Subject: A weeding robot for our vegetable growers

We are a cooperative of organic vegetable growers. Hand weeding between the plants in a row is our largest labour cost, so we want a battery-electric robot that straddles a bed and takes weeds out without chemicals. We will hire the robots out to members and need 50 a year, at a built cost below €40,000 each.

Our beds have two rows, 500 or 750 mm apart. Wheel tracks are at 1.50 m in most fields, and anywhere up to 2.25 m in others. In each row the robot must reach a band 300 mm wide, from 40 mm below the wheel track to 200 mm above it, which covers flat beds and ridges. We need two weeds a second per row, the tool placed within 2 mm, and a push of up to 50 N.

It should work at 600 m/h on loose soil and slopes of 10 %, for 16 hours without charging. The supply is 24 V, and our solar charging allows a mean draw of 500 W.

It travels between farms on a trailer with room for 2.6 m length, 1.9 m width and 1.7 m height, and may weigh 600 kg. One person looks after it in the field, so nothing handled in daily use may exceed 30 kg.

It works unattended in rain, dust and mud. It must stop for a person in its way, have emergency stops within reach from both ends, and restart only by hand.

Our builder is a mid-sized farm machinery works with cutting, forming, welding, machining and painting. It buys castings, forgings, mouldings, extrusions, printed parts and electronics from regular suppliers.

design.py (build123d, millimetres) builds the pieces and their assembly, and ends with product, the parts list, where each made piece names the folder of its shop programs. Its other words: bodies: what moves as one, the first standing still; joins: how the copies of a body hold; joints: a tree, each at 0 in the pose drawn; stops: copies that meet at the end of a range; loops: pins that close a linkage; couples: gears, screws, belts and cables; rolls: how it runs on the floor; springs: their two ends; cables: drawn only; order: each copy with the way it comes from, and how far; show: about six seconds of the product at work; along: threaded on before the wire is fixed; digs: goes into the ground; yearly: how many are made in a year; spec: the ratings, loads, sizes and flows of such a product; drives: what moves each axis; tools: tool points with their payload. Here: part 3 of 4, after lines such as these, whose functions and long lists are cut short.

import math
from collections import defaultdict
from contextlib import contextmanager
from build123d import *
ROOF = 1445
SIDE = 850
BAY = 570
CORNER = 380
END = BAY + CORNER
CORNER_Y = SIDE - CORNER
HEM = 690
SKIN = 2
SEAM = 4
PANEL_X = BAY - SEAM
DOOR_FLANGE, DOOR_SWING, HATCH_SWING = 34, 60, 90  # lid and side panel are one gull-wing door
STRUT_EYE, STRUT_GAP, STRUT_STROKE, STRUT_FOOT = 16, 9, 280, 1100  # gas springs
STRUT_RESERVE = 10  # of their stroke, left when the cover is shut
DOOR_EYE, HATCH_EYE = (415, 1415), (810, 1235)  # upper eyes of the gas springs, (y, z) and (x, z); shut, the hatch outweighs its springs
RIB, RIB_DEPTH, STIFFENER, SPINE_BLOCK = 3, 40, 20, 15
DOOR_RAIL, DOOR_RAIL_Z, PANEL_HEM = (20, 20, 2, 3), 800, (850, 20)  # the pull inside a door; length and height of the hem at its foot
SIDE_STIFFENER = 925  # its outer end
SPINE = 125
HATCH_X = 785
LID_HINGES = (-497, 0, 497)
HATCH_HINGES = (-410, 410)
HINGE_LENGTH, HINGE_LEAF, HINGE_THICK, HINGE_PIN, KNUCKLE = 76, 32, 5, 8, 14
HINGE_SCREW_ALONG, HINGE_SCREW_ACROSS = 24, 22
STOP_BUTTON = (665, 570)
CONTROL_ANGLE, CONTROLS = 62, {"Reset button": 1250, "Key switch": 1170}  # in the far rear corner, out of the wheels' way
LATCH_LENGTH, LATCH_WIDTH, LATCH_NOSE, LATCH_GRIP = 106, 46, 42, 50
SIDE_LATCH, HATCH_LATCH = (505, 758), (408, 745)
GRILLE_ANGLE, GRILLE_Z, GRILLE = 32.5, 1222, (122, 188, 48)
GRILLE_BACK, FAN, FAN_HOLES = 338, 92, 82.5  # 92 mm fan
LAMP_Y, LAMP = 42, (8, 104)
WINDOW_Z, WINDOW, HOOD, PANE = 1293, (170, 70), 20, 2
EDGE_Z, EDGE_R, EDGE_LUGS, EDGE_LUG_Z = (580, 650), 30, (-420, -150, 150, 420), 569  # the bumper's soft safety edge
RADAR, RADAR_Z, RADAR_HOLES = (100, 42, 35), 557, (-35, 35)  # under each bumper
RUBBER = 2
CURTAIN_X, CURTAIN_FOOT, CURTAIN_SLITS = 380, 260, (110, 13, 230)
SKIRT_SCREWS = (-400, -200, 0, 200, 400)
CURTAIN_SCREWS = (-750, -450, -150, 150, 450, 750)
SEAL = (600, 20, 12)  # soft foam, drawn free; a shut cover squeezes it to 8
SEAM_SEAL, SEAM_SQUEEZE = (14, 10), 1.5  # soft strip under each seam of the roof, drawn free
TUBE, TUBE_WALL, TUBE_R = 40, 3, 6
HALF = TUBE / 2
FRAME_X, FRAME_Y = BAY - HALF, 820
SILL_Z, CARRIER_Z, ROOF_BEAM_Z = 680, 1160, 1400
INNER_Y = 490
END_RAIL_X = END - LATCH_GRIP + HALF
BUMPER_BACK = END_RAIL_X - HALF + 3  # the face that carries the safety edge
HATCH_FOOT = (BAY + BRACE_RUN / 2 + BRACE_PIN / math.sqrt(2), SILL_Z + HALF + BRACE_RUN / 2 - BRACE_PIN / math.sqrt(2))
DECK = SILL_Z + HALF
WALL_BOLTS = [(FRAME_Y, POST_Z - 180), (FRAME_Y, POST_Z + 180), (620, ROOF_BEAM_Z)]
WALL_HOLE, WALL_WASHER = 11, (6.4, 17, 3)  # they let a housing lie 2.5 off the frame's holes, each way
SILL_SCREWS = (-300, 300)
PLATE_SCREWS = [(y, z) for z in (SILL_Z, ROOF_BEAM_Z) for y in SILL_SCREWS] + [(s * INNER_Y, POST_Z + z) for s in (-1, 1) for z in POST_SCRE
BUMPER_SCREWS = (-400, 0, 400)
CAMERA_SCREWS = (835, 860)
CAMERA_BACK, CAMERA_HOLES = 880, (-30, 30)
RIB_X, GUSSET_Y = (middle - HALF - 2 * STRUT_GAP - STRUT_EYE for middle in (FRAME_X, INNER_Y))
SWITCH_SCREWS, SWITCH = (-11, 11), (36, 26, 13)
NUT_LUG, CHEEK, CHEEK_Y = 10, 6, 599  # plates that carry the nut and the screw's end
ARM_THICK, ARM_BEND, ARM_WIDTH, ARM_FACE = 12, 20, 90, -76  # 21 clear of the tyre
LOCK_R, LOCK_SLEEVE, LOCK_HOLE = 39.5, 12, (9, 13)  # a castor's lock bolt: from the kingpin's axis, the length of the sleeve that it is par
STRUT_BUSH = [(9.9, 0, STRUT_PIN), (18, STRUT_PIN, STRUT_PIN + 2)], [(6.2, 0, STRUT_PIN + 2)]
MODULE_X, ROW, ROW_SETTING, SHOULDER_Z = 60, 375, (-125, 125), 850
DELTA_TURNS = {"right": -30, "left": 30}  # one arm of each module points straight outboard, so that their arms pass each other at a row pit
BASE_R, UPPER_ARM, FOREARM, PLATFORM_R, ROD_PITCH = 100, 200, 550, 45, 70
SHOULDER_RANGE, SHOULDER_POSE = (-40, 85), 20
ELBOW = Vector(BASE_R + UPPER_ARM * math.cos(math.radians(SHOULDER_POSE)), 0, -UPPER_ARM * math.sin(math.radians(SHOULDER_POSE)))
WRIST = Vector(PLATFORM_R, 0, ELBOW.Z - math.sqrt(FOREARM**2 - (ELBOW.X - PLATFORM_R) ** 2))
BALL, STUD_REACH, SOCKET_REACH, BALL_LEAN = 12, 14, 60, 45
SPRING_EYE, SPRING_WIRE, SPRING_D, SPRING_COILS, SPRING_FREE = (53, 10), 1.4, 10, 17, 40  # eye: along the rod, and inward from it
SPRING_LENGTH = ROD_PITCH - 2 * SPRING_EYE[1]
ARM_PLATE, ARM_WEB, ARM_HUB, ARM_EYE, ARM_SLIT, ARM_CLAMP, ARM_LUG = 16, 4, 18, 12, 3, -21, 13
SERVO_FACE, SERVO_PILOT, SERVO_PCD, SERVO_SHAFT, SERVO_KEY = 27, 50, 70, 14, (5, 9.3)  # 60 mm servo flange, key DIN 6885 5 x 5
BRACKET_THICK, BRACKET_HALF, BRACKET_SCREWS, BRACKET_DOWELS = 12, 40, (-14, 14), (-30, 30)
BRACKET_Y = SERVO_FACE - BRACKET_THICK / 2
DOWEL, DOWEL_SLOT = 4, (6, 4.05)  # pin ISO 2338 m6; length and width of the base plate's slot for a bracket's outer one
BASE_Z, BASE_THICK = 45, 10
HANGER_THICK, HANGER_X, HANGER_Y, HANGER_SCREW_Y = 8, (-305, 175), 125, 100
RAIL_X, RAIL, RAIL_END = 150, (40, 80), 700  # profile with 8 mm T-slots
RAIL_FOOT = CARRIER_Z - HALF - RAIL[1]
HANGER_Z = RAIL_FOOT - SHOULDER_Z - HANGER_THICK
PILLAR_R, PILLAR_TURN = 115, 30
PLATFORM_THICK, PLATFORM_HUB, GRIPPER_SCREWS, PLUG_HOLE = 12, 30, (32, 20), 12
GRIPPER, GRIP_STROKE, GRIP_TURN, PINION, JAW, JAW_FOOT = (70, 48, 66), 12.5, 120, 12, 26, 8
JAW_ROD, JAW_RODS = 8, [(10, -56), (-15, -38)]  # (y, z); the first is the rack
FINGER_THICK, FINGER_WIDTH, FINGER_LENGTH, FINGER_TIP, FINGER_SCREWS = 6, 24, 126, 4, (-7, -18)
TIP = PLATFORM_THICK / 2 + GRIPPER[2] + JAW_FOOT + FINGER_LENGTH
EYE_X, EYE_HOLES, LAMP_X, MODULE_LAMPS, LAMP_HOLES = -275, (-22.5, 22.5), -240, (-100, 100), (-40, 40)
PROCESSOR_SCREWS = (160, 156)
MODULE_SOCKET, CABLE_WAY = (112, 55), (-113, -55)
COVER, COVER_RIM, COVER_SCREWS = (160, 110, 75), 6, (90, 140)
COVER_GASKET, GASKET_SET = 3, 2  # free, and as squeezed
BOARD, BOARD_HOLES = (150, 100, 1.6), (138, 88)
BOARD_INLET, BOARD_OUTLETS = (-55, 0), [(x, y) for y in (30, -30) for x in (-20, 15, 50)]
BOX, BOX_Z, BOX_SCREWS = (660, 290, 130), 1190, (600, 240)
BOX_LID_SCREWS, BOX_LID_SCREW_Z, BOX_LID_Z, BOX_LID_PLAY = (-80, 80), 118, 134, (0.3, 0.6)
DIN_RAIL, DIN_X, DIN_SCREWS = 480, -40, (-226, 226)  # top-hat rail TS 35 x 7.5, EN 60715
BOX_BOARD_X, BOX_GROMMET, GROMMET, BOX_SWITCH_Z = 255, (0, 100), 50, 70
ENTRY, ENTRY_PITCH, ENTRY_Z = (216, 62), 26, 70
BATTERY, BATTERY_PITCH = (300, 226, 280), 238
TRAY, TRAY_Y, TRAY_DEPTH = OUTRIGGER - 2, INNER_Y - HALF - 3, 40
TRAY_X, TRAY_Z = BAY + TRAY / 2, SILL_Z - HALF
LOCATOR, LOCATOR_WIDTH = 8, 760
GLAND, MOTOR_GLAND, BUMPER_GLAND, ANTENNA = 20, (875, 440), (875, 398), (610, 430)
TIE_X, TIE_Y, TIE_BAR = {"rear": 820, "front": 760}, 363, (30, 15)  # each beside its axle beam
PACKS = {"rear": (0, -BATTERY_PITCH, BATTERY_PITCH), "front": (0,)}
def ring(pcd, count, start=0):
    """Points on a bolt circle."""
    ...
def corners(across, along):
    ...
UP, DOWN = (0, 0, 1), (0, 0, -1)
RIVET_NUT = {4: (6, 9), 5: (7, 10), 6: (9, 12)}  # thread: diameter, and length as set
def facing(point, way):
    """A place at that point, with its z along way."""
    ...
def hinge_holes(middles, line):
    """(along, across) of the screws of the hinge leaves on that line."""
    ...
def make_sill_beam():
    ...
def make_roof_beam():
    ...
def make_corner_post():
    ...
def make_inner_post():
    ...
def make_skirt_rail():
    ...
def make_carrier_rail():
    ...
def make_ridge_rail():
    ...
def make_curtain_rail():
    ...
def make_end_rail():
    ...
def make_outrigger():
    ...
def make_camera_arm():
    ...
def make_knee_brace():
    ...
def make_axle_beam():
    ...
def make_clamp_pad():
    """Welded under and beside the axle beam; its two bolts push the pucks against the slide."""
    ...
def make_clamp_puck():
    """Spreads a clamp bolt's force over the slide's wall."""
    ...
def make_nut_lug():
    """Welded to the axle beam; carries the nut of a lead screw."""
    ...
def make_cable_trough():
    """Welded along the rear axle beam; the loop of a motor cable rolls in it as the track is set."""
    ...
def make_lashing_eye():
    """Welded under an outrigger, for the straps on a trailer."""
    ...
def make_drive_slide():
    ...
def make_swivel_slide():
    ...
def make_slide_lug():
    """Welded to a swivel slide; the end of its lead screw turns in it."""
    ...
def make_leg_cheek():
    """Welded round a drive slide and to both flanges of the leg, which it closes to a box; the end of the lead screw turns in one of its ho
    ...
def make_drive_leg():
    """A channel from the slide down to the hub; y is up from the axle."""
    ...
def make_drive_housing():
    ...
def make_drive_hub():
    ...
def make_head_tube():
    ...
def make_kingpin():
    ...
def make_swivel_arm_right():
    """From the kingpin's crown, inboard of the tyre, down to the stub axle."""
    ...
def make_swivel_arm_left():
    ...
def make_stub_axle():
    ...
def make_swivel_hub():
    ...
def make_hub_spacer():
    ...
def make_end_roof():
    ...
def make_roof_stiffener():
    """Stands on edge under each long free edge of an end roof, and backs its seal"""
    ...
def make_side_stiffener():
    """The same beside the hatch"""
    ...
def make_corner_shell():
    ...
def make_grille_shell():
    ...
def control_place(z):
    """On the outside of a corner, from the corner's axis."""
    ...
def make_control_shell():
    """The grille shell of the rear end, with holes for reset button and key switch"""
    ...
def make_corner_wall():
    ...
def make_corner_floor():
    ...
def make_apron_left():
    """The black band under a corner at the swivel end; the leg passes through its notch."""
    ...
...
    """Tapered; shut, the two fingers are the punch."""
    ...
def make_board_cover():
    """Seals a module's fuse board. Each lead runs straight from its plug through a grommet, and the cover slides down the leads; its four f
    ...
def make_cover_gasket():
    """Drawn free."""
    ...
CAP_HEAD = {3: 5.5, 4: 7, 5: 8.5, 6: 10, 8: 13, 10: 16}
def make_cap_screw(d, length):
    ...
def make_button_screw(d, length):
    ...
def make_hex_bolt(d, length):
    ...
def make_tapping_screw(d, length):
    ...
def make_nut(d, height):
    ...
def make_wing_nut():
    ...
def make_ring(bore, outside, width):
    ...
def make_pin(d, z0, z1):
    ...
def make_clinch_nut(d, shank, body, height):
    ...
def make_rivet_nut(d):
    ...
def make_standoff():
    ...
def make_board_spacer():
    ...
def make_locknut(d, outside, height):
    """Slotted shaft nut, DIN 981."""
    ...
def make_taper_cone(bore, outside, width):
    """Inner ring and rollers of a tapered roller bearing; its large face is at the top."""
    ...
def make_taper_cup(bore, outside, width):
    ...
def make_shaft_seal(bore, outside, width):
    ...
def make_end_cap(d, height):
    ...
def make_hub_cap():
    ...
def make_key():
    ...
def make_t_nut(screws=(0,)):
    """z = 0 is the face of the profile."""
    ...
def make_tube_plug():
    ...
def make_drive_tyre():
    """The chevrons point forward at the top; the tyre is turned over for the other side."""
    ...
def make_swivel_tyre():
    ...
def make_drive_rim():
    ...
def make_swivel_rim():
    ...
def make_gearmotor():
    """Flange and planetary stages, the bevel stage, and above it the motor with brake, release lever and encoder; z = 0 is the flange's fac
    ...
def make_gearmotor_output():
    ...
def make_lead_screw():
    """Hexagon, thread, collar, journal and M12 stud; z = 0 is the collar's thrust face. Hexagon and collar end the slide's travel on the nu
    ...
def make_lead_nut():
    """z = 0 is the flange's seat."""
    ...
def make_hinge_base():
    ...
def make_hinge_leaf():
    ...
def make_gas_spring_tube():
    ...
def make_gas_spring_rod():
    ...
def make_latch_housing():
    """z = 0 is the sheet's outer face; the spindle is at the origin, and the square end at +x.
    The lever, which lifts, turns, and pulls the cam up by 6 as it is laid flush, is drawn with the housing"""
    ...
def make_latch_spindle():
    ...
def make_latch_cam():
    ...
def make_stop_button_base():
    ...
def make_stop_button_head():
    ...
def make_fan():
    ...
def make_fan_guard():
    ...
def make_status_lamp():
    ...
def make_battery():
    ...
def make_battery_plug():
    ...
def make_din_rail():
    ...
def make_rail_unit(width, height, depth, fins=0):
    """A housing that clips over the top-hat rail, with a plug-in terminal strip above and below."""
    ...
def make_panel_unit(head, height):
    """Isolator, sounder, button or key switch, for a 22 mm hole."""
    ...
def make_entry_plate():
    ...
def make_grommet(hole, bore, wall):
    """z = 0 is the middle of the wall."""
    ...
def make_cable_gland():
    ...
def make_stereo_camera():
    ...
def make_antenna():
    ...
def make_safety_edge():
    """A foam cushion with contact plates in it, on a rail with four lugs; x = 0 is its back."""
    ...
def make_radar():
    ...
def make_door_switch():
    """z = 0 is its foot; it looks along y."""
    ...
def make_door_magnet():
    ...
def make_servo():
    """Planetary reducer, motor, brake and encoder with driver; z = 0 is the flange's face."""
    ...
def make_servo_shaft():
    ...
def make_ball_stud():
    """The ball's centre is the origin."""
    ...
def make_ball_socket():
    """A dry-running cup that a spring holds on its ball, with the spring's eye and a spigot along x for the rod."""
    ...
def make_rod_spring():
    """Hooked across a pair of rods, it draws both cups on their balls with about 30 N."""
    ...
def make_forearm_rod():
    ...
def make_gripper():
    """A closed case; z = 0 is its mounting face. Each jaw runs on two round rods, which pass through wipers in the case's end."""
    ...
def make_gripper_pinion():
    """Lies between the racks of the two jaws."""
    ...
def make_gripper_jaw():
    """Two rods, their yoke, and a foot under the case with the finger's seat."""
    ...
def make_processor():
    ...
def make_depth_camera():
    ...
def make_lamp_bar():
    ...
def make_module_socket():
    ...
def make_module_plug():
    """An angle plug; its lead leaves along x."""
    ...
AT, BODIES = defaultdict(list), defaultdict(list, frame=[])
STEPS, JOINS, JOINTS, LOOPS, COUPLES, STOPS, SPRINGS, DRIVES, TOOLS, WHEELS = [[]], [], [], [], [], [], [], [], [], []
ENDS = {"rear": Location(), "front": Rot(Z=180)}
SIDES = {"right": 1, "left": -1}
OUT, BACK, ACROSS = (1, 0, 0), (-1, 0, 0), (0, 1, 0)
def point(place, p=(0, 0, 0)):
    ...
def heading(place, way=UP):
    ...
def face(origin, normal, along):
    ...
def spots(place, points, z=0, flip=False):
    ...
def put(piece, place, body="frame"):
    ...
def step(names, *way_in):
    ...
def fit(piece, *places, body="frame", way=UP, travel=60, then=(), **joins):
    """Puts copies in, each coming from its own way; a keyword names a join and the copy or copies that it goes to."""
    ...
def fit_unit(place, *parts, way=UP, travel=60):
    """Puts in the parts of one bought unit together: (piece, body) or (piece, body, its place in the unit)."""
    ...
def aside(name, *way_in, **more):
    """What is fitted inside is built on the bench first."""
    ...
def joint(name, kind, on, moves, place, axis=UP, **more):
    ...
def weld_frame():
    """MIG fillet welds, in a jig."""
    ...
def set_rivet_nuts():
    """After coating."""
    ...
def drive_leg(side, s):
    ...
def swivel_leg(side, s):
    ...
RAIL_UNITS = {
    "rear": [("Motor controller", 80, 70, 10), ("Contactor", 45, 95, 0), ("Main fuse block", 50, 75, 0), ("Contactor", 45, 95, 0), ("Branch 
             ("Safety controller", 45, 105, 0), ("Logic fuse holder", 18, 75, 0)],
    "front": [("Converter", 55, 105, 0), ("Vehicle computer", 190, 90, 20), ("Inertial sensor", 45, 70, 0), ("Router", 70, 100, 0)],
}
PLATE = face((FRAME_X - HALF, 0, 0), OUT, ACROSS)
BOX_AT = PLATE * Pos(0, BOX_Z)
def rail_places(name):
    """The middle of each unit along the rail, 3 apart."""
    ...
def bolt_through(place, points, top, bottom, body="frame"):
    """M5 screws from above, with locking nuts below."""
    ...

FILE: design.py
def end_compartment(name, end):
    plate, box_at = end * PLATE, end * BOX_AT
    fit("Back plate", plate, way=DOWN, travel=100)
    fit("Button screw M6x16", *spots(plate, PLATE_SCREWS, -3, True))
    board_at, side = box_at * Pos(BOX_BOARD_X, 0) * Rot(Z=90), box_at * facing((BOX[0] / 2, 0, BOX_SWITCH_Z), OUT)
    with aside(f"{name} control box", heading(box_at), 450):
        box = fit("Control box", box_at)
        fit("Standoff", *spots(board_at, corners(*BOARD_HOLES)), way=DOWN, press=box)
        fit("Clinch nut M4", *[box_at * facing((s * (BOX[0] / 2 - SKIN), y, BOX_LID_SCREW_Z), (-s, 0, 0)) for s in (1, -1) for y in BOX_LID_SCREWS], press=box)
        fit("Fuse board", board_at * Pos(0, 0, 8), travel=130)
        fit("Cap screw M3x6", *spots(board_at, corners(*BOARD_HOLES), 8 + BOARD[2]))
        fit("Entry plate", box_at * face((0, -BOX[1] / 2, ENTRY_Z), (0, -1, 0), OUT), snap=box)
        fit("Isolator" if name == "rear" else "Sounder", side)
        fit("Panel nut", side * Pos(0, 0, -SKIN) * Rot(X=180), travel=40)
    bolt_through(box_at, corners(*BOX_SCREWS), SKIN, -3)
    rail = fit("DIN rail", box_at * Pos(DIN_X, 0, SKIN), travel=140)
    bolt_through(box_at, [(DIN_X + x, 0) for x in DIN_SCREWS], SKIN + 1, -3)
    for (unit, *_), x in zip(RAIL_UNITS[name], rail_places(name)):
        fit(unit, box_at * Pos(x, 0, SKIN), travel=140, snap=rail)
    fit("Grommet", box_at * Pos(*BOX_GROMMET, (SKIN - 3) / 2), way=DOWN)
    with aside(f"{name} box lid", heading(box_at), 60):
        lid = box_at * Pos(0, 0, BOX_LID_Z) * Rot(X=180)
        cover = fit("Box lid", lid)
        fit("Lid seal", lid * Pos(0, 0, SKIN), glue=cover)
    fit("Button screw M4x10", *[box_at * facing((s * (BOX[0] / 2 + SKIN + BOX_LID_PLAY[0]), y, BOX_LID_SCREW_Z), (s, 0, 0)) for s in (1, -1) for y in BOX_LID_SCREWS])
    fit("Camera bracket", end, way=DOWN)
    fit("Button screw M6x16", *spots(end, [(x, 0) for x in CAMERA_SCREWS], ROOF_BEAM_Z - HALF - 3, True), travel=30)
    lens = end * face((CAMERA_BACK, 0, WINDOW_Z), OUT, ACROSS)
    fit("Stereo camera", lens)
    fit("Button screw M5x12", *spots(lens, [(y, 0) for y in CAMERA_HOLES], -3, True))
    web = end * face((BUMPER_BACK, 0, 0), OUT, ACROSS)
    with aside(f"{name} bumper", heading(end, OUT), 100):
        fit("Bumper", end)
        fit("Radar", web * Pos(0, RADAR_Z))
        fit("Button screw M5x12", *spots(web, [(y, RADAR_Z) for y in RADAR_HOLES], -3, True))
    fit("Button screw M6x16", *spots(end, [(END_RAIL_X, y) for y in BUMPER_SCREWS], SILL_Z - HALF - 3, True))
    fit("Safety edge", end * Pos(BUMPER_BACK, 0, 0), way=OUT, travel=100)
    bolt_through(web, [(y, EDGE_LUG_Z) for y in EDGE_LUGS], 3, -3)
    fit("Curtain", end * Pos(CURTAIN_X, 0, 0) * Rot(Z=90), way=ACROSS)
    strip = end * face((CURTAIN_X - RUBBER, 0, SILL_Z), BACK, ACROSS)
    fit("Curtain strip", strip)
    fit("Button screw M5x16", *spots(strip, [(x, 0) for x in CURTAIN_SCREWS], SKIN))


def batteries():
    floor, top = TRAY_Z + SKIN, TRAY_Z + SKIN + BATTERY[2]
    ties = {name: [(x, s * TIE_Y) for s in (1, -1)] for name, x in TIE_X.items()}
    for name, end in ENDS.items():  # the front tray is the floor of its compartment
        with aside(f"{name} tray", UP, 60, [heading(end, (400, 0, 0))]):
            fit("Battery tray", end * Pos(TRAY_X, 0, TRAY_Z))
            glands = spots(end, [BUMPER_GLAND] + [(MOTOR_GLAND[0], s * MOTOR_GLAND[1]) for s in (1, -1) if name == "rear"], floor)
            fit("Cable gland", *glands)
            fit("Gland nut", *[gland * Pos(0, 0, -SKIN) * Rot(X=180) for gland in glands])
            fit("Battery locator", end * Pos(TRAY_X, 0, floor))
            for place in spots(end, ties[name]):
                with aside(f"tie rod {len(AT['Tie rod']) + 1}", UP, 60):
                    fit("Tie rod", place * Pos(0, 0, top + 36))
                    fit("Nut M8", place * Pos(0, 0, floor + LOCATOR), way=DOWN)
                fit("Locking nut M8", place * Pos(0, 0, TRAY_Z) * Rot(X=180))
    antenna = ENDS["front"] * Pos(*ANTENNA, TRAY_Z) * Rot(X=180)  # outside the metal housing; the holes that stay open drain the trays
    fit("Antenna", antenna)
    fit("Gland nut", antenna * Pos(0, 0, -SKIN) * Rot(X=180))
    fit("Button screw M6x16", *[end * facing((BAY + SKIN, y, SILL_Z), OUT) for end in ENDS.values() for y in SILL_SCREWS], travel=150)
    for name, end in ENDS.items():
        out = heading(end, (400, 0, 0))
        for y in PACKS[name]:
            pack = fit("Battery", end * Pos(TRAY_X, y, floor), travel=TRAY_DEPTH + 2, then=[out])
            fit("Battery plug", end * Pos(TRAY_X - 110, y, top + 2), travel=42, then=[out], press=pack)  # held by its contact springs, and pulled by hand
        fit("Tie bar", end * Pos(TIE_X[name], 0, top + TIE_BAR[1] / 2) * Rot(Z=90))
        fit("Wave washer", *spots(end, ties[name], top + TIE_BAR[1]))
        fit("Wing nut", *spots(end, ties[name], top + TIE_BAR[1] + 0.5))


def module_rails():
    """They hang under the carrier rails."""
    for x in (MODULE_X + RAIL_X, MODULE_X - RAIL_X):
        with aside(f"module rail {len(AT['Module rail']) + 1}", ACROSS, 1600):
            fit("Module rail", Pos(x, 0, RAIL_FOOT + RAIL[1] / 2) * Rot(Z=90))
            for s in SIDES.values():
                fit("T-nut", Pos(x, s * INNER_Y, CARRIER_Z - HALF) * Rot(X=180) * Rot(Z=90), way=(-s, 0, 0), travel=RAIL_END + 30 - INNER_Y)
        fit("Cap screw M8x12", *spots(Location(), [(x, s * INNER_Y) for s in (1, -1)], CARRIER_Z - HALF + TUBE_WALL), travel=100)


def row_stop(s, end):
    """A screw in the rear rail, which the hanger plate meets at that end (0 or 1) of its travel."""
    y = ROW + ROW_SETTING[end] + (2 * end - 1) * (HANGER_Y + CAP_HEAD[8] / 2)
    fit("T-nut", Pos(MODULE_X + RAIL_X, s * y, RAIL_FOOT) * Rot(Z=90), way=(s, 0, 0), travel=RAIL_END + 30 - y)
    return fit("Cap screw M8x10", Pos(MODULE_X + RAIL_X, s * y, RAIL_FOOT) * Rot(X=180))


def shoulder(side, k, at):
    """A servo on its bracket, with the upper arm."""
    body, arm = f"{side} module", f"{side} arm {k}"
    flange = at * face((BASE_R, SERVO_FACE, 0), (0, -1, 0), OUT)
    hub = flange * Pos(0, 0, SERVO_FACE - ARM_PLATE / 2) * Rot(Z=-SHOULDER_POSE)
    with aside(arm, DOWN, 100):
        bracket = fit("Servo bracket", flange, body=body)
        fit("Dowel", *spots(at, [(BASE_R + x, BRACKET_Y) for x in BRACKET_DOWELS], BASE_Z - 8), body=body, press=bracket)
        servo = fit_unit(flange, ("Servo", body), ("Servo shaft", arm, Rot(Z=-SHOULDER_POSE)), way=DOWN)
        fit("Cap screw M5x20", *spots(flange, ring(SERVO_PCD, 4, 45), BRACKET_THICK), body=body)
        lever = fit("Upper arm", hub, body=arm, clamp=servo[1])
        fit("Cap screw M5x25", hub * facing((ARM_CLAMP, ARM_LUG, ARM_PLATE / 2), ACROSS), body=arm)
        fit("Elbow bar", hub * Pos(UPPER_ARM, 0, ARM_PLATE / 2), body=arm, glue=lever)
    fit("Cap screw M6x20", *spots(at, [(BASE_R + x, BRACKET_Y) for x in BRACKET_SCREWS], BASE_Z + BASE_THICK), body=body)
    joint(f"{side} shoulder {k}", "hinge", body, arm, at * Pos(BASE_R, 0, 0), ACROSS, range=[a - SHOULDER_POSE for a in SHOULDER_RANGE])
    DRIVES.append({"joint": f"{side} shoulder {k}", "by": servo, "rated": 6, "peak": 20, "speed": 600, "brake": True})


def forearm(side, k, s, at):
    """A rod with a ball joint bonded into each end; the studs screw into the elbow bar and the platform."""
    rod, arm, platform, outward = f"{side} rod {k}{'ab'[s < 0]}", f"{side} arm {k}", f"{side} platform", Vector(0, s, 0)
    elbow = at * face(ELBOW + outward * ROD_PITCH / 2, outward, WRIST - ELBOW)
    wrist = at * face(WRIST + outward * ROD_PITCH / 2, outward, ELBOW - WRIST)
    with aside(rod, heading(elbow), 25):
        tube = fit("Forearm rod", elbow, body=rod)
        for ball, body in ((elbow, arm), (wrist, platform)):
            socket, _ = fit_unit(ball, ("Ball socket", rod), ("Ball stud", body), way=BACK)
            JOINS.append([socket, tube, "glue"])
    joint(f"{rod} elbow", "ball", arm, rod, elbow, range=[-BALL_LEAN, BALL_LEAN])  # a cup turns freely about its stud
    if (k, s) == (1, 1):
        joint(f"{rod} wrist", "ball", rod, platform, wrist, range=[-BALL_LEAN, BALL_LEAN])
    else:
        LOOPS.append({"between": [rod, platform], "type": "ball", "at": point(wrist), "axis": heading(wrist)})


def rod_springs(side, k, at):
    """One across each end of a pair of rods."""
    for ball, other in ((ELBOW, WRIST), (WRIST, ELBOW)):
        place = at * face(ball + (other - ball).normalized() * SPRING_EYE[0] - Vector(0, SPRING_LENGTH / 2, 0), ACROSS, other - ball)
        spring = fit("Rod spring", place, body=f"{side} rod {k}b", way=ACROSS, travel=30)
        SPRINGS.append({"copy": spring, "from": [f"{side} rod {k}b", point(place)], "to": [f"{side} rod {k}a", point(place, (0, 0, SPRING_LENGTH))]})


def gripper(side, at):
    platform, grip, mount = f"{side} platform", f"{side} grip", at * Pos(0, 0, WRIST.Z - PLATFORM_THICK / 2)
    fingers, turns = [f"{side} finger {k}" for k in (1, 2)], (Location(), Rot(Z=180))
    with aside(f"{side} gripper", DOWN, 60):
        case, pinion, *jaws = fit_unit(mount, ("Gripper", platform), ("Gripper pinion", grip), *zip(["Gripper jaw"] * 2, fingers, turns))
        joint(grip, "hinge", platform, grip, mount * Pos(0, 0, JAW_RODS[0][1] + 4), range=[0, GRIP_TURN])
        for finger, turn, jaw in zip(fingers, turns, jaws):
            COUPLES.append({"follows": finger, "drive": grip, "ratio": GRIP_STROKE / GRIP_TURN, "between": [jaw, pinion], "unit": True})
            root = mount * turn * Pos(GRIP_STROKE, 0, -GRIPPER[2] - JAW_FOOT) * Rot(X=90)
            fit("Finger", root, body=finger)
            fit("Cap screw M4x12", *spots(root, [(FINGER_WIDTH / 2, y) for y in FINGER_SCREWS], FINGER_THICK / 2), body=finger)
            joint(finger, "slide", platform, finger, mount * turn * Pos(GRIP_STROKE, *JAW_RODS[0]), BACK, range=[0, GRIP_STROKE])
    fit("Cap screw M4x20", *spots(mount, corners(*GRIPPER_SCREWS), PLATFORM_THICK), body=platform)
    DRIVES.append({"joint": grip, "by": [case, pinion], "rated": 0.48, "peak": 0.72, "speed": 1440})
    TOOLS.append({"on": case, "at": point(at, (0, 0, WRIST.Z - TIP)), "payload_kg": 0.5})


def module_places(side):
    """The middle of its shoulders, its three arms, and its fuse board's place under the hanger plate."""
    at = Pos(MODULE_X, SIDES[side] * ROW, SHOULDER_Z)
    return at, [at * Rot(Z=DELTA_TURNS[side] + a) for a in (0, 120, 240)], at * Pos(0, 0, HANGER_Z) * Rot(Y=180)


def module(side, s):
    """Unplugged, and with its rods unhooked, it slides along the rails and out through the door on its two T-slot bars."""
    (at, arms, under), body, inner = module_places(side), f"{side} module", row_stop(s, 0)
    hanger, pillars = at * Pos(0, 0, HANGER_Z), ring(2 * PILLAR_R, 3, DELTA_TURNS[side] + PILLAR_TURN)
    with aside(body, (0, s, 0), 900):
        fit("Base plate", arms[0] * Pos(0, 0, BASE_Z), body=body)
        fit("Pillar", *spots(at, pillars, BASE_Z + BASE_THICK), body=body)
        fit("Cap screw M8x25", *spots(at, pillars, BASE_Z, True), body=body)
        for k, arm in enumerate(arms, 1):
            shoulder(side, k, arm)
        with aside(f"{side} head", UP, 300):
            plate = fit("Hanger plate", hanger, body=body)
            fit("Processor", hanger * Pos(0, 0, HANGER_THICK) * Rot(Z=180), body=body)
            fit("Button screw M5x12", *spots(hanger, corners(*PROCESSOR_SCREWS), HANGER_THICK + 4), body=body)
            socket = fit("Module socket", hanger * Pos(*MODULE_SOCKET, HANGER_THICK), body=body)
            fit("Panel nut", hanger * Pos(*MODULE_SOCKET) * Rot(X=180), body=body)
            fit("Board spacer", *spots(under, corners(*BOARD_HOLES)), body=body)
            fit("Fuse board", under * Pos(0, 0, 10), body=body)
            fit("Cap screw M3x6", *spots(under, corners(*BOARD_HOLES), 10 + BOARD[2]), body=body)
            fit("Cover gasket", under, body=body, glue=plate)
            with aside(f"{side} board cover", DOWN, 80):
                fit("Board cover", under, body=body)
                fit("Outlet grommet", *spots(under, BOARD_OUTLETS, COVER[2] - 1.5), body=body)
                fit("Inlet grommet", *spots(under, [BOARD_INLET], COVER[2] - 1.5), body=body)
            fit("Button screw M5x12", *spots(under, corners(*COVER_SCREWS), GASKET_SET + 4), body=body, travel=90)
            for unit, place, holes in (("Depth camera", Pos(EYE_X, 0) * Rot(Z=90), EYE_HOLES), *[("Lamp bar", Pos(LAMP_X, y), LAMP_HOLES) for y in MODULE_LAMPS]):
                fit(unit, hanger * place * Rot(X=180), body=body)
                fit("Button screw M5x16", *spots(hanger * place, [(x, 0) for x in holes], HANGER_THICK), body=body)
        fit("Cap screw M8x25", *spots(hanger, pillars, HANGER_THICK), body=body)
        for piece, z in (("Washer M8", 0), ("Cap screw M8x20", 1.6)):
            fit(piece, *spots(under, corners(2 * RAIL_X, 2 * HANGER_SCREW_Y), z), body=body)
        fit("T-slot bar", *[hanger * Pos(x, 0, HANGER_THICK) * Rot(Z=90) for x in (RAIL_X, -RAIL_X)], body=body)
    outer = row_stop(s, 1)
    fit("Module plug", hanger * Pos(*MODULE_SOCKET, HANGER_THICK) * Rot(Z=-90 * s), body=body, travel=20, press=socket)  # held by its coupling ring
    for k, arm in enumerate(arms, 1):
        for hand in (1, -1):
            forearm(side, k, hand, arm)
            if (k, hand) == (1, 1):
                fit("Platform", arm * Pos(0, 0, WRIST.Z), body=f"{side} platform", way=(0, -1, 0), travel=25)
        rod_springs(side, k, arm)
    gripper(side, arms[0])
    joint(f"{side} row", "slide", "frame", body, hanger * Pos(0, 0, HANGER_THICK), (0, s, 0), range=list(ROW_SETTING), holds_by=[plate, "Module rail-1"])
    STOPS.extend({"joint": f"{side} row", "at": at, "between": [plate, stop]} for at, stop in zip(ROW_SETTING, (inner, outer)))


def hinge(place, cover):
    """A hinge, bolted to the roof and to the cover."""
    fit_unit(place, ("Hinge base", "frame"), ("Hinge leaf", cover))
    for s, body in ((-1, "frame"), (1, cover)):
        bolt_through(place, hinge_holes([0], s * HINGE_SCREW_ACROSS), HINGE_THICK - HINGE_PIN, -HINGE_PIN - SKIN, body)


def latch(place, panel, cover, s, turn, then=()):
    """Its cam grips behind the frame, and is free after a quarter turn."""
    body = f"{cover} latch {1 + (s < 0)}"
    pair = fit_unit(place, ("Latch housing", cover), ("Latch spindle", body))
    JOINS.append([pair[0], panel, "snap"])
    fit("Latch cam", place * Pos(0, 0, -LATCH_GRIP) * Rot(Z=turn), body=body, way=DOWN, then=then)
    fit("Button screw M5x10", place * Pos(0, 0, -LATCH_GRIP - 3) * Rot(X=180), body=body)
    joint(body, "hinge", cover, body, place * Pos(0, 0, -15), (0, 0, s if turn else -s), range=[0, 90], holds_by=pair)


def unlatched(cover):
    return {f"{cover} latch {n}": 90 for n in (1, 2)}


def strut_pin(seat, body):
    """A headed bush through the eye and its spacer, drawn tight on the seat."""
    fit("Strut bush", seat, body=body, travel=40)
    fit("Button screw M6x40", seat * Pos(0, 0, STRUT_BUSH[0][-1][2]), body=body, travel=45)


def gas_spring(piece, cover, s, turn, top, foot, pivot):
    """Hangs a gas spring on a cover's rib; gives its two parts, and the seat of its foot on the frame."""
    tube, rod = (f"{cover} spring {1 + (s < 0)} {part}" for part in ("tube", "rod"))
    line, reach = Vector(foot) - Vector(top), STRUT_GAP + STRUT_EYE / 2
    eye = turn * face(top, pivot, line)
    seat, lower = eye * Pos(0, 0, -reach), eye * Pos(line.length, 0)
    fit("Strut spacer", seat, body=cover)
    pair = fit_unit(eye, (f"{piece} tube", tube), (f"{piece} rod", rod, Pos(line.length, 0) * Rot(Z=180)))
    strut_pin(seat, cover)
    fit("Nut M6", seat * Pos(0, 0, -RIB) * Rot(X=180), body=cover, travel=20)
    joint(tube, "hinge", cover, tube, eye, range=[-90, 90])  # the eye turns as far as the cover takes it
    joint(rod, "slide", tube, rod, eye * Pos(400, 0, 0), OUT, range=[0, STRUT_STROKE - STRUT_RESERVE])
    LOOPS.append({"between": [rod, "frame"], "at": point(lower), "axis": heading(lower)})
    return pair, lower * Pos(0, 0, reach) * Rot(X=180)


def pin_feet(springs, way):
    """Each spacer slips in sideways between eye and frame."""
    for _, seat in springs:
        step([put("Strut spacer", seat)], way, 80)
        strut_pin(seat, "frame")


@contextmanager
def opened(cover, way):
    """The cover is swung open for what is fitted inside; it is listed as moved aside"""
    first = len(STEPS[-1])
    yield
    for late in STEPS[-1][first:]:
        late["aside"] = {copy: way for body, copies in BODIES.items() if body.startswith(cover) and "spring" not in body for copy in copies}

def hang_cover(cover, pin, swing, springs):
    """Its gas springs have no brake: they lift it by their force, and their stroke ends its swing"""
    joint(cover, "hinge", "frame", cover, pin, OUT, range=[0, swing], holds_by=springs[0][0], after=unlatched(cover))


def end_housing(name, end):
    """Roof, corners, walls and floors are TIG welded into one housing, which is lowered over the frame."""
    hatch, edge, under, pressed = f"{name} hatch", HATCH_X - SEAM / 2, ROOF - SKIN - STIFFENER / 2, ROOF - SKIN + SEAM_SQUEEZE
    with aside(f"{name} housing", UP, 900):
        roof = fit("End roof", end * Pos(0, 0, ROOF))
        _, stiffener = fit("Roof stiffener", *[end * face((x, 0, under), OUT, ACROSS) for x in (BAY + RIB / 2, edge - RIB / 2)], way=(0, -1, 0), weld=roof)
        beside = fit("Side stiffener", *[end * face(((edge + SIDE_STIFFENER) / 2, s * (CORNER_Y + RIB / 2), under), (0, -1, 0), OUT) for s in (1, -1)], way=(0, -1, 0), weld=roof)
        for s, piece in ((-1, "Corner shell"), (1, "Control shell" if name == "rear" else "Grille shell")):
            axis = end * Pos(BAY, s * CORNER_Y, 0)
            shell = fit(piece, axis, way=DOWN, weld=roof)
            wall = fit("Corner wall", end * Pos(BAY + SKIN / 2, 0, 0) * Rot(Z=90 - 90 * s), way=(-s, 0, 0), weld=[roof, shell])
            floor = fit("Corner floor", axis * Pos(0, 0, DECK + SKIN / 2) * Rot(X=90 - 90 * s), way=(0, -1, 0), travel=400, weld=[wall, shell])
            if name == "front":
                fit("Apron left" if s > 0 else "Apron right", axis, way=DOWN, weld=floor)
            fit("Clinch nut M6", *[end * facing((BAY + SKIN, s * y, z), OUT) for y, z in WALL_BOLTS], travel=10, press=wall)
        vent = axis * Pos(0, 0, GRILLE_Z) * Rot(Z=GRILLE_ANGLE)
        with aside(f"{name} vent", heading(vent, BACK), 80, [heading(end, (0, -400, 0))]):
            grille = fit("Grille", vent, glue=shell)
            fit("Status lamp", vent * Pos(CORNER - 12, LAMP_Y, 0), way=OUT, glue=grille)
            fan = vent * face((GRILLE_BACK, 0, 0), BACK, ACROSS)
            fit("Fan", fan)
            fit("Fan guard", fan * Pos(0, 0, 25))
            fit("Tapping screw", *spots(fan, corners(FAN_HOLES, FAN_HOLES), 26.5))
        button = end * Pos(*STOP_BUTTON, ROOF)
        fit_unit(button, ("Stop button base", "frame"), ("Stop button head", "frame"))
        fit("Panel nut", button * Pos(0, 0, -SKIN) * Rot(X=180), then=[heading(end, (0, -400, 0))])
        for control, z in CONTROLS.items() if name == "rear" else ():
            fit(control, axis * control_place(z))
            fit("Panel nut", axis * control_place(z) * Pos(0, 0, -SKIN - 0.35) * Rot(X=180), travel=40, then=[(0, -500, 0)])
        fit("Hinge seal", end * Pos(edge, 0, pressed) * Rot(Z=-90), way=(0, 1, -1), travel=20, glue=stiffener)
        for s, strip in zip((1, -1), beside):
            fit("Side seal", end * Pos((edge + SEAM_SEAL[0] + SIDE_STIFFENER) / 2, s * CORNER_Y, pressed) * Rot(Z=90 + 90 * s), way=(0, 1, -1), travel=20, glue=strip)
        with aside(hatch, heading(end, OUT), 200):
            panel = fit("Hatch", end, body=hatch)
            fit("Hatch gusset", *[end * Pos(0, s * (GUSSET_Y - RIB / 2)) for s in (1, -1)], body=hatch, way=DOWN, weld=panel)
            springs = [gas_spring("Hatch spring", hatch, s, end, (HATCH_EYE[0], y, HATCH_EYE[1]), (HATCH_FOOT[0], y, HATCH_FOOT[1]), (0, s, 0))
                       for s in (1, -1) for y in [s * (GUSSET_Y + STRUT_GAP + STRUT_EYE / 2)]]
            fit("Door seal", end * face((END - SKIN, 0, HEM + SEAL[1] / 2), BACK, ACROSS), body=hatch, glue=panel)
            hood = fit("Camera hood", end * face((END, 0, WINDOW_Z), OUT, ACROSS), body=hatch, way=DOWN, glue=panel)
            fit("Window pane", end * face((END - HOOD, 0, WINDOW_Z), OUT, ACROSS), body=hatch, way=DOWN, glue=hood)
            for s in (1, -1):
                latch(end * face((END, s * HATCH_LATCH[0], HATCH_LATCH[1]), OUT, (0, s, 0)), panel, hatch, s, -90 * s)
        pins = [end * Pos(HATCH_X, y, ROOF + HINGE_PIN) * Rot(Z=-90) for y in HATCH_HINGES]
        for pin in pins:
            hinge(pin, hatch)
    for piece, lift in (("Wide washer M6", 0), ("Cap screw M6x16", WALL_WASHER[2])):
        fit(piece, *[end * facing((BAY - TUBE_WALL - lift, s * y, z), BACK) for s in (1, -1) for y, z in WALL_BOLTS], travel=100)
    with opened(hatch, heading(end, (700, 0, 700))):
        pin_feet(springs, heading(end, OUT))
    hang_cover(hatch, pins[0], HATCH_SWING, springs)


def skirt(s):
    """With the safety switch of that side's door."""
    turn = Rot(Z=90 - 90 * s)
    fit("Skirt", Pos(0, s * (FRAME_Y + HALF + RUBBER / 2), 0), way=(0, s, 0))
    strip = turn * face((0, FRAME_Y + HALF + RUBBER, SILL_Z), ACROSS, OUT)
    fit("Skirt strip", strip)
    fit("Button screw M5x16", *spots(strip, [(x, 0) for x in SKIRT_SCREWS], SKIN))
    switch = turn * Pos(0, FRAME_Y, DECK)
    fit("Door switch", switch)
    fit("Cap screw M4x25", *spots(switch, [(x, 0) for x in SWITCH_SCREWS], SWITCH[2]))


def gull_wing(side, s):
    """Lid, side panel, two ribs and a rail, welded into one door; gives the panel and the gas springs."""
    turn, door = Rot(Z=90 - 90 * s), f"{side} door"
    with aside(door, (0, s, 0), 300):
        lid = fit("Roof lid", turn, body=door)
        panel = fit("Side panel", turn, body=door, way=DOWN, weld=lid)
        ribs = fit("Door rib", *[turn * Pos(x * (RIB_X - RIB / 2), 0) for x in (1, -1)], body=door, way=(0, -1, -1), weld=[lid, panel])
        fit("Door rail", turn * Pos(0, SIDE - SKIN - DOOR_RAIL[0] / 2, DOOR_RAIL_Z), body=door, way=(0, -1, 0), weld=[panel, *ribs])
        fit("Door seal", *[turn * face((x * FRAME_X, SIDE - SKIN, DECK + 10 + SEAL[0] / 2), (0, -1, 0), UP) for x in (1, -1)], body=door, glue=panel)
        fit("Door magnet", turn * face((0, SIDE - SKIN, DECK + SWITCH[2] / 2), (0, -1, 0), OUT), body=door, glue=panel)
        springs = [gas_spring("Gas spring", door, end, turn, (x, *DOOR_EYE), (x, FRAME_Y, STRUT_FOOT), (end, 0, 0))
                   for end in (1, -1) for x in [end * (RIB_X + STRUT_GAP + STRUT_EYE / 2)]]
    pins = [turn * Pos(x, SPINE, ROOF + HINGE_PIN) for x in LID_HINGES]
    for pin in pins:
        hinge(pin, door)
    hang_cover(door, pins[1], DOOR_SWING, springs)
    return panel, springs


def roof():
    for k, end in enumerate(ENDS.values(), 1):  # under the lids' side flanges, and up to the end housings
        fit("Beam seal", *[end * Pos(BAY, s * (SPINE + FRAME_Y + HALF) / 2, ROOF_BEAM_Z + HALF + SEAM_SEAL[1]) * Rot(Z=90) for s in (1, -1)], glue=f"Roof beam-{k}")
    with aside("roof", UP, 1000):
        spine = fit("Spine", Pos(0, 0, ROOF))
        fit("Spine block", *[face((x, 0, ROOF - SKIN), OUT, ACROSS) for x in (-FRAME_X, FRAME_X)], way=(0, -1, 0), weld=spine)
        fit("Spine seal", *[Rot(Z=a) * Pos(0, SPINE - SEAM / 2, ROOF - SKIN + SEAM_SQUEEZE) for a in (0, 180)], way=ACROSS, glue=spine)
        doors = [gull_wing(side, s) for side, s in SIDES.items()]
    fit("Button screw M6x40", *spots(Location(), [(-FRAME_X, 0), (FRAME_X, 0)], ROOF))
    for (side, s), (panel, springs) in zip(SIDES.items(), doors):
        turn = Rot(Z=90 - 90 * s)
        with opened(f"{side} door", (0, s * 700, 700)):
            pin_feet(springs, (0, s, 0))
            skirt(s)
        for x in (1, -1):
            latch(turn * face((x * SIDE_LATCH[0], SIDE, SIDE_LATCH[1]), ACROSS, (x, 0, 0)), panel, f"{side} door", x, 0, then=[heading(turn, (-250 * x, 0, 0)), (0, 0, -700)])


weld_frame()
set_rivet_nuts()
for side, s in SIDES.items():
    drive_leg(side, s)
    swivel_leg(side, s)
for name, end in ENDS.items():
    end_compartment(name, end)
batteries()
module_rails()
for side, s in SIDES.items():
    module(side, s)
for name, end in ENDS.items():
    end_housing(name, end)
roof()


def copies(name, piece):
    return [place * piece for place in AT[name]]


if __name__ == "__main__":
    assembly = Compound(children=[
        *copies("Sill beam", make_sill_beam()),  # Sill beam
        *copies("Skirt rail", make_skirt_rail()),  # Skirt rail
        *copies("Curtain rail", make_curtain_rail()),  # Curtain rail
        *copies("Corner post", make_corner_post()),  # Corner post
        *copies("Inner post", make_inner_post()),  # Inner post
        *copies("Roof beam", make_roof_beam()),  # Roof beam
        *copies("Outrigger", make_outrigger()),  # Outrigger
        *copies("End rail", make_end_rail()),  # End rail
        *copies("Knee brace", make_knee_brace()),  # Knee brace
        *copies("Lashing eye", make_lashing_eye()),  # Lashing eye
        *copies("Axle beam", make_axle_beam()),  # Axle beam
        *copies("Clamp pad", make_clamp_pad()),  # Clamp pad
        *copies("Nut lug", make_nut_lug()),  # Nut lug
        *copies("Cable trough", make_cable_trough()),  # Cable trough
        *copies("Camera arm", make_camera_arm()),  # Camera arm
        *copies("Carrier rail", make_carrier_rail()),  # Carrier rail
        *copies("Ridge rail", make_ridge_rail()),  # Ridge rail
        *copies("Tube plug", make_tube_plug()),  # Tube plug
        *copies("Rivet nut M6", make_rivet_nut(6)),  # Rivet nut M6
        *copies("Rivet nut M5", make_rivet_nut(5)),  # Rivet nut M5
        *copies("Rivet nut M4", make_rivet_nut(4)),  # Rivet nut M4
        *copies("Clamp puck", make_clamp_puck()),  # Clamp puck
        *copies("Drive slide", make_drive_slide()),  # Drive slide
        *copies("Drive leg", make_drive_leg()),  # Drive leg
        *copies("Leg cheek", make_leg_cheek()),  # Leg cheek
        *copies("Drive housing", make_drive_housing()),  # Drive housing
        *copies("Bearing cup 32010", make_taper_cup(50, 80, 20)),  # Bearing cup 32010
        *copies("Bearing cone 32010", make_taper_cone(50, 80, 20)),  # Bearing cone 32010
        *copies("Hub seal", make_shaft_seal(60, 80, 8)),  # Hub seal
        *copies("Drive hub", make_drive_hub()),  # Drive hub
        *copies("Locknut KM10", make_locknut(50, 70, 11)),  # Locknut KM10
        *copies("Axle cap", make_end_cap(42, 7)),  # Axle cap
        *copies("Gearmotor", make_gearmotor()),  # Gearmotor
        *copies("Gearmotor output", make_gearmotor_output()),  # Gearmotor output
        *copies("Key", make_key()),  # Key
        *copies("Cap screw M10x35", make_cap_screw(10, 35)),  # Cap screw M10x35
        *copies("Lead nut", make_lead_nut()),  # Lead nut
        *copies("Lead screw", make_lead_screw()),  # Lead screw
        *copies("Washer M12", make_ring(13, 24, 2.5)),  # Washer M12
        *copies("Locking nut M12", make_nut(12, 14.4)),  # Locking nut M12
        *copies("Washer M8", make_ring(8.4, 16, 1.6)),  # Washer M8
        *copies("Jam nut", make_nut(12, 6)),  # Jam nut
        *copies("Bolt M12x30", make_hex_bolt(12, 30)),  # Bolt M12x30
        *copies("Drive rim", make_drive_rim()),  # Drive rim
        *copies("Drive tyre", make_drive_tyre()),  # Drive tyre
        *copies("Bolt M12x20", make_hex_bolt(12, 20)),  # Bolt M12x20
        *copies("Swivel slide", make_swivel_slide()),  # Swivel slide
        *copies("Head tube", make_head_tube()),  # Head tube
        *copies("Slide lug", make_slide_lug()),  # Slide lug
        *copies("Bearing cup 32007", make_taper_cup(35, 62, 18)),  # Bearing cup 32007
        *copies("Bearing cone 32007", make_taper_cone(35, 62, 18)),  # Bearing cone 32007
        *copies("Kingpin seal", make_shaft_seal(45, 62, 7)),  # Kingpin seal
        *copies("Kingpin", make_kingpin()),  # Kingpin
        *copies("Locknut KM7", make_locknut(35, 52, 8)),  # Locknut KM7
        *copies("Head cap", make_end_cap(62, 7)),  # Head cap
        *copies("Swivel arm right", make_swivel_arm_right()),  # Swivel arm right
        *copies("Bolt M10x25", make_hex_bolt(10, 25)),  # Bolt M10x25
        *copies("Lock sleeve", make_ring(8.4, 16, LOCK_SLEEVE)),  # Lock sleeve
        *copies("Bolt M8x40", make_hex_bolt(8, 40)),  # Bolt M8x40
        *copies("Stub axle", make_stub_axle()),  # Stub axle
        *copies("Nut M20", make_nut(20, 24)),  # Nut M20
        *copies("Swivel hub", make_swivel_hub()),  # Swivel hub
        *copies("Wheel bearing outer ring", make_ring(33.8, 52, 15)),  # Wheel bearing outer ring
        *copies("Wheel bearing inner ring", make_ring(25, 33.6, 15)),  # Wheel bearing inner ring
        *copies("Hub spacer", make_hub_spacer()),  # Hub spacer
        *copies("Wheel seal", make_shaft_seal(32, 52, 7)),  # Wheel seal
        *copies("Locknut KM5", make_locknut(25, 38, 7)),  # Locknut KM5
        *copies("Hub cap", make_hub_cap()),  # Hub cap
        *copies("Swivel rim", make_swivel_rim()),  # Swivel rim
        *copies("Swivel tyre", make_swivel_tyre()),  # Swivel tyre
        *copies("Bolt M10x16", make_hex_bolt(10, 16)),  # Bolt M10x16
        *copies("Swivel arm left", make_swivel_arm_left()),  # Swivel arm left
        *copies("Back plate", make_back_plate()),  # Back plate
        *copies("Button screw M6x16", make_button_screw(6, 16)),  # Button screw M6x16
        *copies("Control box", make_control_box()),  # Control box
        *copies("Standoff", make_standoff()),  # Standoff
        *copies("Clinch nut M4", make_clinch_nut(4, 5.4, 7.9, 2)),  # Clinch nut M4
        *copies("Fuse board", make_fuse_board()),  # Fuse board
        *copies("Cap screw M3x6", make_cap_screw(3, 6)),  # Cap screw M3x6
        *copies("Entry plate", make_entry_plate()),  # Entry plate
        *copies("Isolator", make_panel_unit(60, 32)),  # Isolator
        *copies("Panel nut", make_nut(22, 6)),  # Panel nut
        *copies("Button screw M5x12", make_button_screw(5, 12)),  # Button screw M5x12
        *copies("Nut M5", make_nut(5, 6.2)),  # Nut M5
        *copies("DIN rail", make_din_rail()),  # DIN rail
        *copies("Motor controller", make_rail_unit(80, 100, 70, 10)),  # Motor controller
        *copies("Contactor", make_rail_unit(45, 100, 95, 0)),  # Contactor
        *copies("Main fuse block", make_rail_unit(50, 100, 75, 0)),  # Main fuse block
        *copies("Branch fuse block", make_rail_unit(37, 100, 75, 0)),  # Branch fuse block
        *copies("Safety controller", make_rail_unit(45, 100, 105, 0)),  # Safety controller
        *copies("Logic fuse holder", make_rail_unit(18, 100, 75, 0)),  # Logic fuse holder
        *copies("Grommet", make_grommet(GROMMET, GROMMET - 8, SKIN + 3)),  # Grommet
        *copies("Box lid", make_box_lid()),  # Box lid
        *copies("Lid seal", make_lid_seal()),  # Lid seal
        *copies("Button screw M4x10", make_button_screw(4, 10)),  # Button screw M4x10
        *copies("Camera bracket", make_camera_bracket()),  # Camera bracket
        *copies("Stereo camera", make_stereo_camera()),  # Stereo camera
        *copies("Bumper", make_bumper()),  # Bumper
        *copies("Radar", make_radar()),  # Radar
        *copies("Safety edge", make_safety_edge()),  # Safety edge
        *copies("Curtain", make_curtain()),  # Curtain
        *copies("Curtain strip", make_curtain_strip()),  # Curtain strip
        *copies("Button screw M5x16", make_button_screw(5, 16)),  # Button screw M5x16
        *copies("Sounder", make_panel_unit(32, 8)),  # Sounder
        *copies("Converter", make_rail_unit(55, 100, 105, 0)),  # Converter
        *copies("Vehicle computer", make_rail_unit(190, 100, 90, 20)),  # Vehicle computer
        *copies("Inertial sensor", make_rail_unit(45, 100, 70, 0)),  # Inertial sensor
        *copies("Router", make_rail_unit(70, 100, 100, 0)),  # Router
        *copies("Battery tray", make_battery_tray()),  # Battery tray
        *copies("Cable gland", make_cable_gland()),  # Cable gland
        *copies("Gland nut", make_nut(20, 10)),  # Gland nut
        *copies("Antenna", make_antenna()),  # Antenna
        *copies("Battery locator", make_battery_locator()),  # Battery locator
        *copies("Tie rod", make_pin(8, -330, 0)),  # Tie rod
        *copies("Nut M8", make_nut(8, 6.8)),  # Nut M8
        *copies("Locking nut M8", make_nut(8, 9.2)),  # Locking nut M8
        *copies("Battery", make_battery()),  # Battery
        *copies("Battery plug", make_battery_plug()),  # Battery plug
        *copies("Tie bar", make_tie_bar()),  # Tie bar
        *copies("Wave washer", make_ring(8.4, 16, 0.5)),  # Wave washer
        *copies("Wing nut", make_wing_nut()),  # Wing nut
        *copies("Module rail", make_module_rail()),  # Module rail
        *copies("T-nut", make_t_nut()),  # T-nut
        *copies("T-slot bar", make_t_nut((-HANGER_SCREW_Y, HANGER_SCREW_Y))),  # T-slot bar
        *copies("Cap screw M8x12", make_cap_screw(8, 12)),  # Cap screw M8x12
        *copies("Cap screw M8x10", make_cap_screw(8, 10)),  # Cap screw M8x10
        *copies("Base plate", make_base_plate()),  # Base plate
        *copies("Pillar", make_pillar()),  # Pillar
        *copies("Cap screw M8x25", make_cap_screw(8, 25)),  # Cap screw M8x25
        *copies("Servo bracket", make_servo_bracket()),  # Servo bracket
        *copies("Dowel", make_pin(DOWEL, 0, 16)),  # Dowel
        *copies("Servo", make_servo()),  # Servo
        *copies("Servo shaft", make_servo_shaft()),  # Servo shaft
        *copies("Cap screw M5x20", make_cap_screw(5, 20)),  # Cap screw M5x20
        *copies("Upper arm", make_upper_arm()),  # Upper arm
        *copies("Cap screw M5x25", make_cap_screw(5, 25)),  # Cap screw M5x25
        *copies("Elbow bar", make_elbow_bar()),  # Elbow bar
        *copies("Cap screw M6x20", make_cap_screw(6, 20)),  # Cap screw M6x20
        *copies("Hanger plate", make_hanger_plate()),  # Hanger plate
        *copies("Processor", make_processor()),  # Processor
        *copies("Module socket", make_module_socket()),  # Module socket
        *copies("Module plug", make_module_plug()),  # Module plug
        *copies("Board spacer", make_board_spacer()),  # Board spacer
        *copies("Board cover", make_board_cover()),  # Board cover
        *copies("Cover gasket", make_cover_gasket()),  # Cover gasket
        *copies("Outlet grommet", make_grommet(16, 7, 3)),  # Outlet grommet
        *copies("Inlet grommet", make_grommet(20, 12, 3)),  # Inlet grommet
        *copies("Button screw M5x10", make_button_screw(5, 10)),  # Button screw M5x10
        *copies("Depth camera", make_depth_camera()),  # Depth camera
        *copies("Lamp bar", make_lamp_bar()),  # Lamp bar
        *copies("Forearm rod", make_forearm_rod()),  # Forearm rod
        *copies("Ball socket", make_ball_socket()),  # Ball socket
        *copies("Ball stud", make_ball_stud()),  # Ball stud
        *copies("Rod spring", make_rod_spring()),  # Rod spring
        *copies("Platform", make_platform()),  # Platform
        *copies("Gripper", make_gripper()),  # Gripper
        *copies("Gripper pinion", make_gripper_pinion()),  # Gripper pinion
        *copies("Gripper jaw", make_gripper_jaw()),  # Gripper jaw
        *copies("Finger", make_finger()),  # Finger
        *copies("Cap screw M4x12", make_cap_screw(4, 12)),  # Cap screw M4x12
        *copies("Cap screw M4x20", make_cap_screw(4, 20)),  # Cap screw M4x20
        *copies("Cap screw M8x20", make_cap_screw(8, 20)),  # Cap screw M8x20
        *copies("End roof", make_end_roof()),  # End roof
        *copies("Roof stiffener", make_roof_stiffener()),  # Roof stiffener
        *copies("Side stiffener", make_side_stiffener()),  # Side stiffener
        *copies("Corner shell", make_corner_shell()),  # Corner shell
        *copies("Corner wall", make_corner_wall()),  # Corner wall
        *copies("Corner floor", make_corner_floor()),  # Corner floor
        *copies("Clinch nut M6", make_clinch_nut(6, 8.7, 11, 4)),  # Clinch nut M6
        *copies("Grille shell", make_grille_shell()),  # Grille shell
        *copies("Control shell", make_control_shell()),  # Control shell
        *copies("Grille", make_grille()),  # Grille
        *copies("Status lamp", make_status_lamp()),  # Status lamp
        *copies("Fan", make_fan()),  # Fan
        *copies("Fan guard", make_fan_guard()),  # Fan guard
        *copies("Tapping screw", make_tapping_screw(4.2, 38)),  # Tapping screw
        *copies("Stop button base", make_stop_button_base()),  # Stop button base
        *copies("Stop button head", make_stop_button_head()),  # Stop button head
        *copies("Reset button", make_panel_unit(30, 8)),  # Reset button
        *copies("Key switch", make_panel_unit(30, 26)),  # Key switch
        *copies("Hinge seal", make_seam_seal(2 * CORNER_Y)),  # Hinge seal
        *copies("Side seal", make_seam_seal(SIDE_STIFFENER - HATCH_X + SEAM / 2 - SEAM_SEAL[0])),  # Side seal
        *copies("Hatch", make_hatch()),  # Hatch
        *copies("Hatch gusset", make_hatch_gusset()),  # Hatch gusset
        *copies("Strut spacer", make_strut_spacer()),  # Strut spacer
        *copies("Hatch spring tube", make_gas_spring_tube()),  # Hatch spring tube
        *copies("Hatch spring rod", make_gas_spring_rod()),  # Hatch spring rod
        *copies("Strut bush", make_strut_bush()),  # Strut bush
        *copies("Button screw M6x40", make_button_screw(6, 40)),  # Button screw M6x40
        *copies("Nut M6", make_nut(6, 7)),  # Nut M6
        *copies("Door seal", make_door_seal()),  # Door seal
        *copies("Camera hood", make_camera_hood()),  # Camera hood
        *copies("Window pane", make_window_pane()),  # Window pane
        *copies("Latch housing", make_latch_housing()),  # Latch housing
        *copies("Latch spindle", make_latch_spindle()),  # Latch spindle
        *copies("Latch cam", make_latch_cam()),  # Latch cam
        *copies("Hinge base", make_hinge_base()),  # Hinge base
        *copies("Hinge leaf", make_hinge_leaf()),  # Hinge leaf
        *copies("Wide washer M6", make_ring(*WALL_WASHER)),  # Wide washer M6
        *copies("Cap screw M6x16", make_cap_screw(6, 16)),  # Cap screw M6x16
        *copies("Apron right", make_apron_right()),  # Apron right
        *copies("Apron left", make_apron_left()),  # Apron left
        *copies("Skirt", make_skirt()),  # Skirt
        *copies("Skirt strip", make_skirt_strip()),  # Skirt strip
        *copies("Door switch", make_door_switch()),  # Door switch
        *copies("Cap screw M4x25", make_cap_screw(4, 25)),  # Cap screw M4x25
        *copies("Beam seal", make_seam_seal(FRAME_Y + HALF - SPINE + SEAM)),  # Beam seal
        *copies("Spine", make_spine()),  # Spine
        *copies("Spine block", make_spine_block()),  # Spine block
        *copies("Spine seal", make_seam_seal(2 * PANEL_X - 4 * SKIN)),  # Spine seal
        *copies("Roof lid", make_roof_lid()),  # Roof lid
        *copies("Side panel", make_side_panel()),  # Side panel
        *copies("Door rib", make_door_rib()),  # Door rib
        *copies("Door rail", make_door_rail()),  # Door rail
        *copies("Door magnet", make_door_magnet()),  # Door magnet
        *copies("Gas spring tube", make_gas_spring_tube()),  # Gas spring tube
        *copies("Gas spring rod", make_gas_spring_rod()),  # Gas spring rod
    ])


def made(material, finish, *names, **more):
    return {name: {"folder": name.lower().replace(" ", "_"), "material": material, "finish": finish, **more} for name in names}


def bought(what, finish, grams, *names, **more):
    return {name: {"bought": what, "finish": finish, "grams": grams, **more} for name in names}


def thread(male, d, pitch, start, end):
    return {"male": male, "d": d, "pitch": pitch, "from": start, "to": end}


def tapped(d, pitch, points, z0, z1):
    return [thread(False, d, pitch, [x, y, z0], [x, y, z1]) for x, y in points]


WHITE, BLACK, STEEL = "#eef3f5 paint", "black paint", "stainless steel"
STANDARD = {"Button screw": "ISO7380", "Cap screw": "ISO4762", "Bolt": "ISO4017"}
BLACK_BOLTS = ("Bolt M12x20", "Bolt M12x30", "Bolt M10x16", "Bolt M10x25")
LEAD_SCREW = "stainless lead screw Tr 16 x 4, travel 375, with machined ends and flanged bronze nut"
DOOR_SPRING = f"gas spring 200 N, stroke {STRUT_STROKE}, with eyes, extended length 783"
HATCH_SPRING = f"gas spring 70 N, stroke {STRUT_STROKE}, with eyes, extended length 775"
SERVO = "servo 24 V 120 W, 12 A peak, planetary gearbox 20:1, brake, absolute encoder, driver, IP67"
SEALED_GRIPPER = "sealed servo gripper 24 V 60 N for fingers to 150, with motor, planetary gearbox, rack and pinion, IP67"
GEARMOTOR = "brushless angle gear motor 24 V 400 W, bevel and planetary gearbox 300:1, spring brake with hand release, encoder, IP67"
# Screws that have no locking nut go in with medium thread locker, which isn't listed; the castors' lock bolts go in dry
PIECES = {
    **made("mild steel S235", BLACK, "Sill beam", "Roof beam", "Corner post", "Inner post", "Skirt rail", "Carrier rail", "Ridge rail", "Curtain rail", "End rail", "Outrigger",
           "Camera arm", "Knee brace", "Clamp pad", "Nut lug", "Cable trough", "Lashing eye", "Drive slide", "Swivel slide", "Slide lug", "Drive leg", "Leg cheek"),
    **made("mild steel S235", "zinc steel", "Clamp puck"),
    **made("structural steel S355", BLACK, "Axle beam", "Head tube", "Drive housing", "Swivel hub", "Swivel arm right", "Swivel arm left"),
    **made("steel C45", BLACK, "Kingpin", threads=[thread(True, 35, 1.5, [0, 0, 99], [0, 0, 89])]),
    **made("steel C45", BLACK, "Drive hub", threads=[thread(True, 50, 1.5, [0, 0, -94], [0, 0, -81])]),
    **made("steel C45", "zinc steel", "Stub axle", threads=[thread(True, 20, 2.5, [0, 0, ARM_FACE - 38], [0, 0, ARM_FACE - 10]), thread(True, 25, 1.5, [0, 0, 33], [0, 0, 22])]),
    **made("free-cutting steel 11SMnPb30", "zinc steel", "Hub spacer"),
    **made("aluminium 5052-H32", WHITE, "End roof", "Roof stiffener", "Side stiffener", "Corner shell", "Grille shell", "Control shell", "Corner wall", "Corner floor", "Hatch", "Hatch gusset",
           "Spine", "Spine block", "Roof lid", "Side panel", "Door rib"),
    **made("aluminium 5052-H32", "#cfd8d8 paint", "Bumper", "Control box", "Box lid"),
    **made("aluminium 5052-H32", BLACK, "Apron right", "Apron left", "Back plate", "Skirt strip", "Curtain strip", "Camera bracket"),
    **made("stainless steel 304", STEEL, "Battery tray", "Rod spring"),
    **made("stainless steel 303", STEEL, "Strut bush", "Strut spacer"),
    **made("acetal (POM)", "black plastic", "Battery locator"),
    **made("aluminium 6061-T6", "aluminium", "Tie bar", "Hanger plate", "Base plate", "Pillar", "Servo bracket", "Upper arm", "Elbow bar", "Platform"),
    **made("aluminium 6063-T6", "aluminium", "Module rail"),
    **made("aluminium 6063-T6", WHITE, "Door rail"),
    **made("acrylic", "clear", "Window pane"),
    **made("stainless steel 420", STEEL, "Finger"),
    **made("PA12", "black plastic", "Grille", "Camera hood", "Board cover"),
    **made("rubber EPDM", "black rubber", "Skirt", "Curtain"),
    **made("foam", "black rubber", "Door seal", "Lid seal", "Cover gasket"),
    **made("FR4", "green plastic", "Fuse board"),
    **{name: {"bought": f"{code} {name.split()[-1]}", "finish": "blackened steel" if name in BLACK_BOLTS else STEEL} for kind, code in STANDARD.items() for name in AT if name.startswith(kind)},
    **{name: {"bought": code} for name, code in {
        "Nut M5": "ISO7040 M5", "Nut M6": "ISO7040 M6", "Nut M8": "ISO4032 M8", "Locking nut M8": "ISO7040 M8", "Washer M8": "ISO7089 M8", "Wave washer": "DIN137 M8", "Jam nut": "ISO4035 M12",
        "Washer M12": "ISO7089 M12", "Locking nut M12": "ISO7040 M12",
        "Nut M20": "ISO7040 M20", "Gland nut": "ISO4035 M20x1.5", "Wing nut": "DIN315 M8", "Tie rod": "ROD M8x330", "Dowel": "ISO2338 4x16", "Tapping screw": "TAPPING 4.2x38",
        "Clinch nut M4": "CLINCH M4", "Clinch nut M6": "CLINCH M6", "Standoff": "STANDOFF M3x8", "Wheel bearing inner ring": "BEARING 6205", "Wheel bearing outer ring": "BEARING 6205"}.items()},
    **{f"Rivet nut M{d}": {"bought": f"flush-head rivet nut M{d}", "finish": "zinc steel", "grams": grams, "threads": tapped(d, pitch, [(0, 0)], 0, -RIVET_NUT[d][1])}
       for d, pitch, grams in ((4, 0.7, 1), (5, 0.8, 2), (6, 1, 3))},
    **bought("tapered roller bearing 32010, 50 x 80 x 20", "steel", 190, "Bearing cup 32010", "Bearing cone 32010"),
    **bought("tapered roller bearing 32007, 35 x 62 x 18", "steel", 110, "Bearing cup 32007", "Bearing cone 32007"),
    **bought("self-locking slotted nut KM10, M50 x 1.5", "steel", 140, "Locknut KM10", threads=tapped(50, 1.5, [(0, 0)], 0, 11)),
    **bought("self-locking slotted nut KM7, M35 x 1.5", "steel", 60, "Locknut KM7", threads=tapped(35, 1.5, [(0, 0)], 0, 8)),
    **bought("self-locking slotted nut KM5, M25 x 1.5", "steel", 28, "Locknut KM5", threads=tapped(25, 1.5, [(0, 0)], 0, 7)),
    **bought("cassette shaft seal 60 x 80 x 8", "black rubber", 30, "Hub seal", material="rubber NBR"),
    **bought("shaft seal 45 x 62 x 7", "black rubber", 15, "Kingpin seal", material="rubber NBR"),
    **bought("shaft seal 32 x 52 x 7 with dust lip", "black rubber", 14, "Wheel seal", material="rubber NBR"),
    **bought(LEAD_SCREW, STEEL, 620, "Lead screw", threads=[thread(True, 12, 1.75, [0, 0, CHEEK + 20], [0, 0, CHEEK + 2])]),
    **bought(LEAD_SCREW, "brass", 270, "Lead nut"),
    **bought("sealing cap 62 x 7", "black rubber", 25, "Head cap", material="rubber NBR"),
    **bought("sealing cap 42 x 7", "black rubber", 12, "Axle cap", material="rubber NBR"),
    **bought("hub dust cap 52", BLACK, 50, "Hub cap"),
    **bought("parallel key DIN 6885 A 10 x 8 x 45", "steel", 27, "Key"),
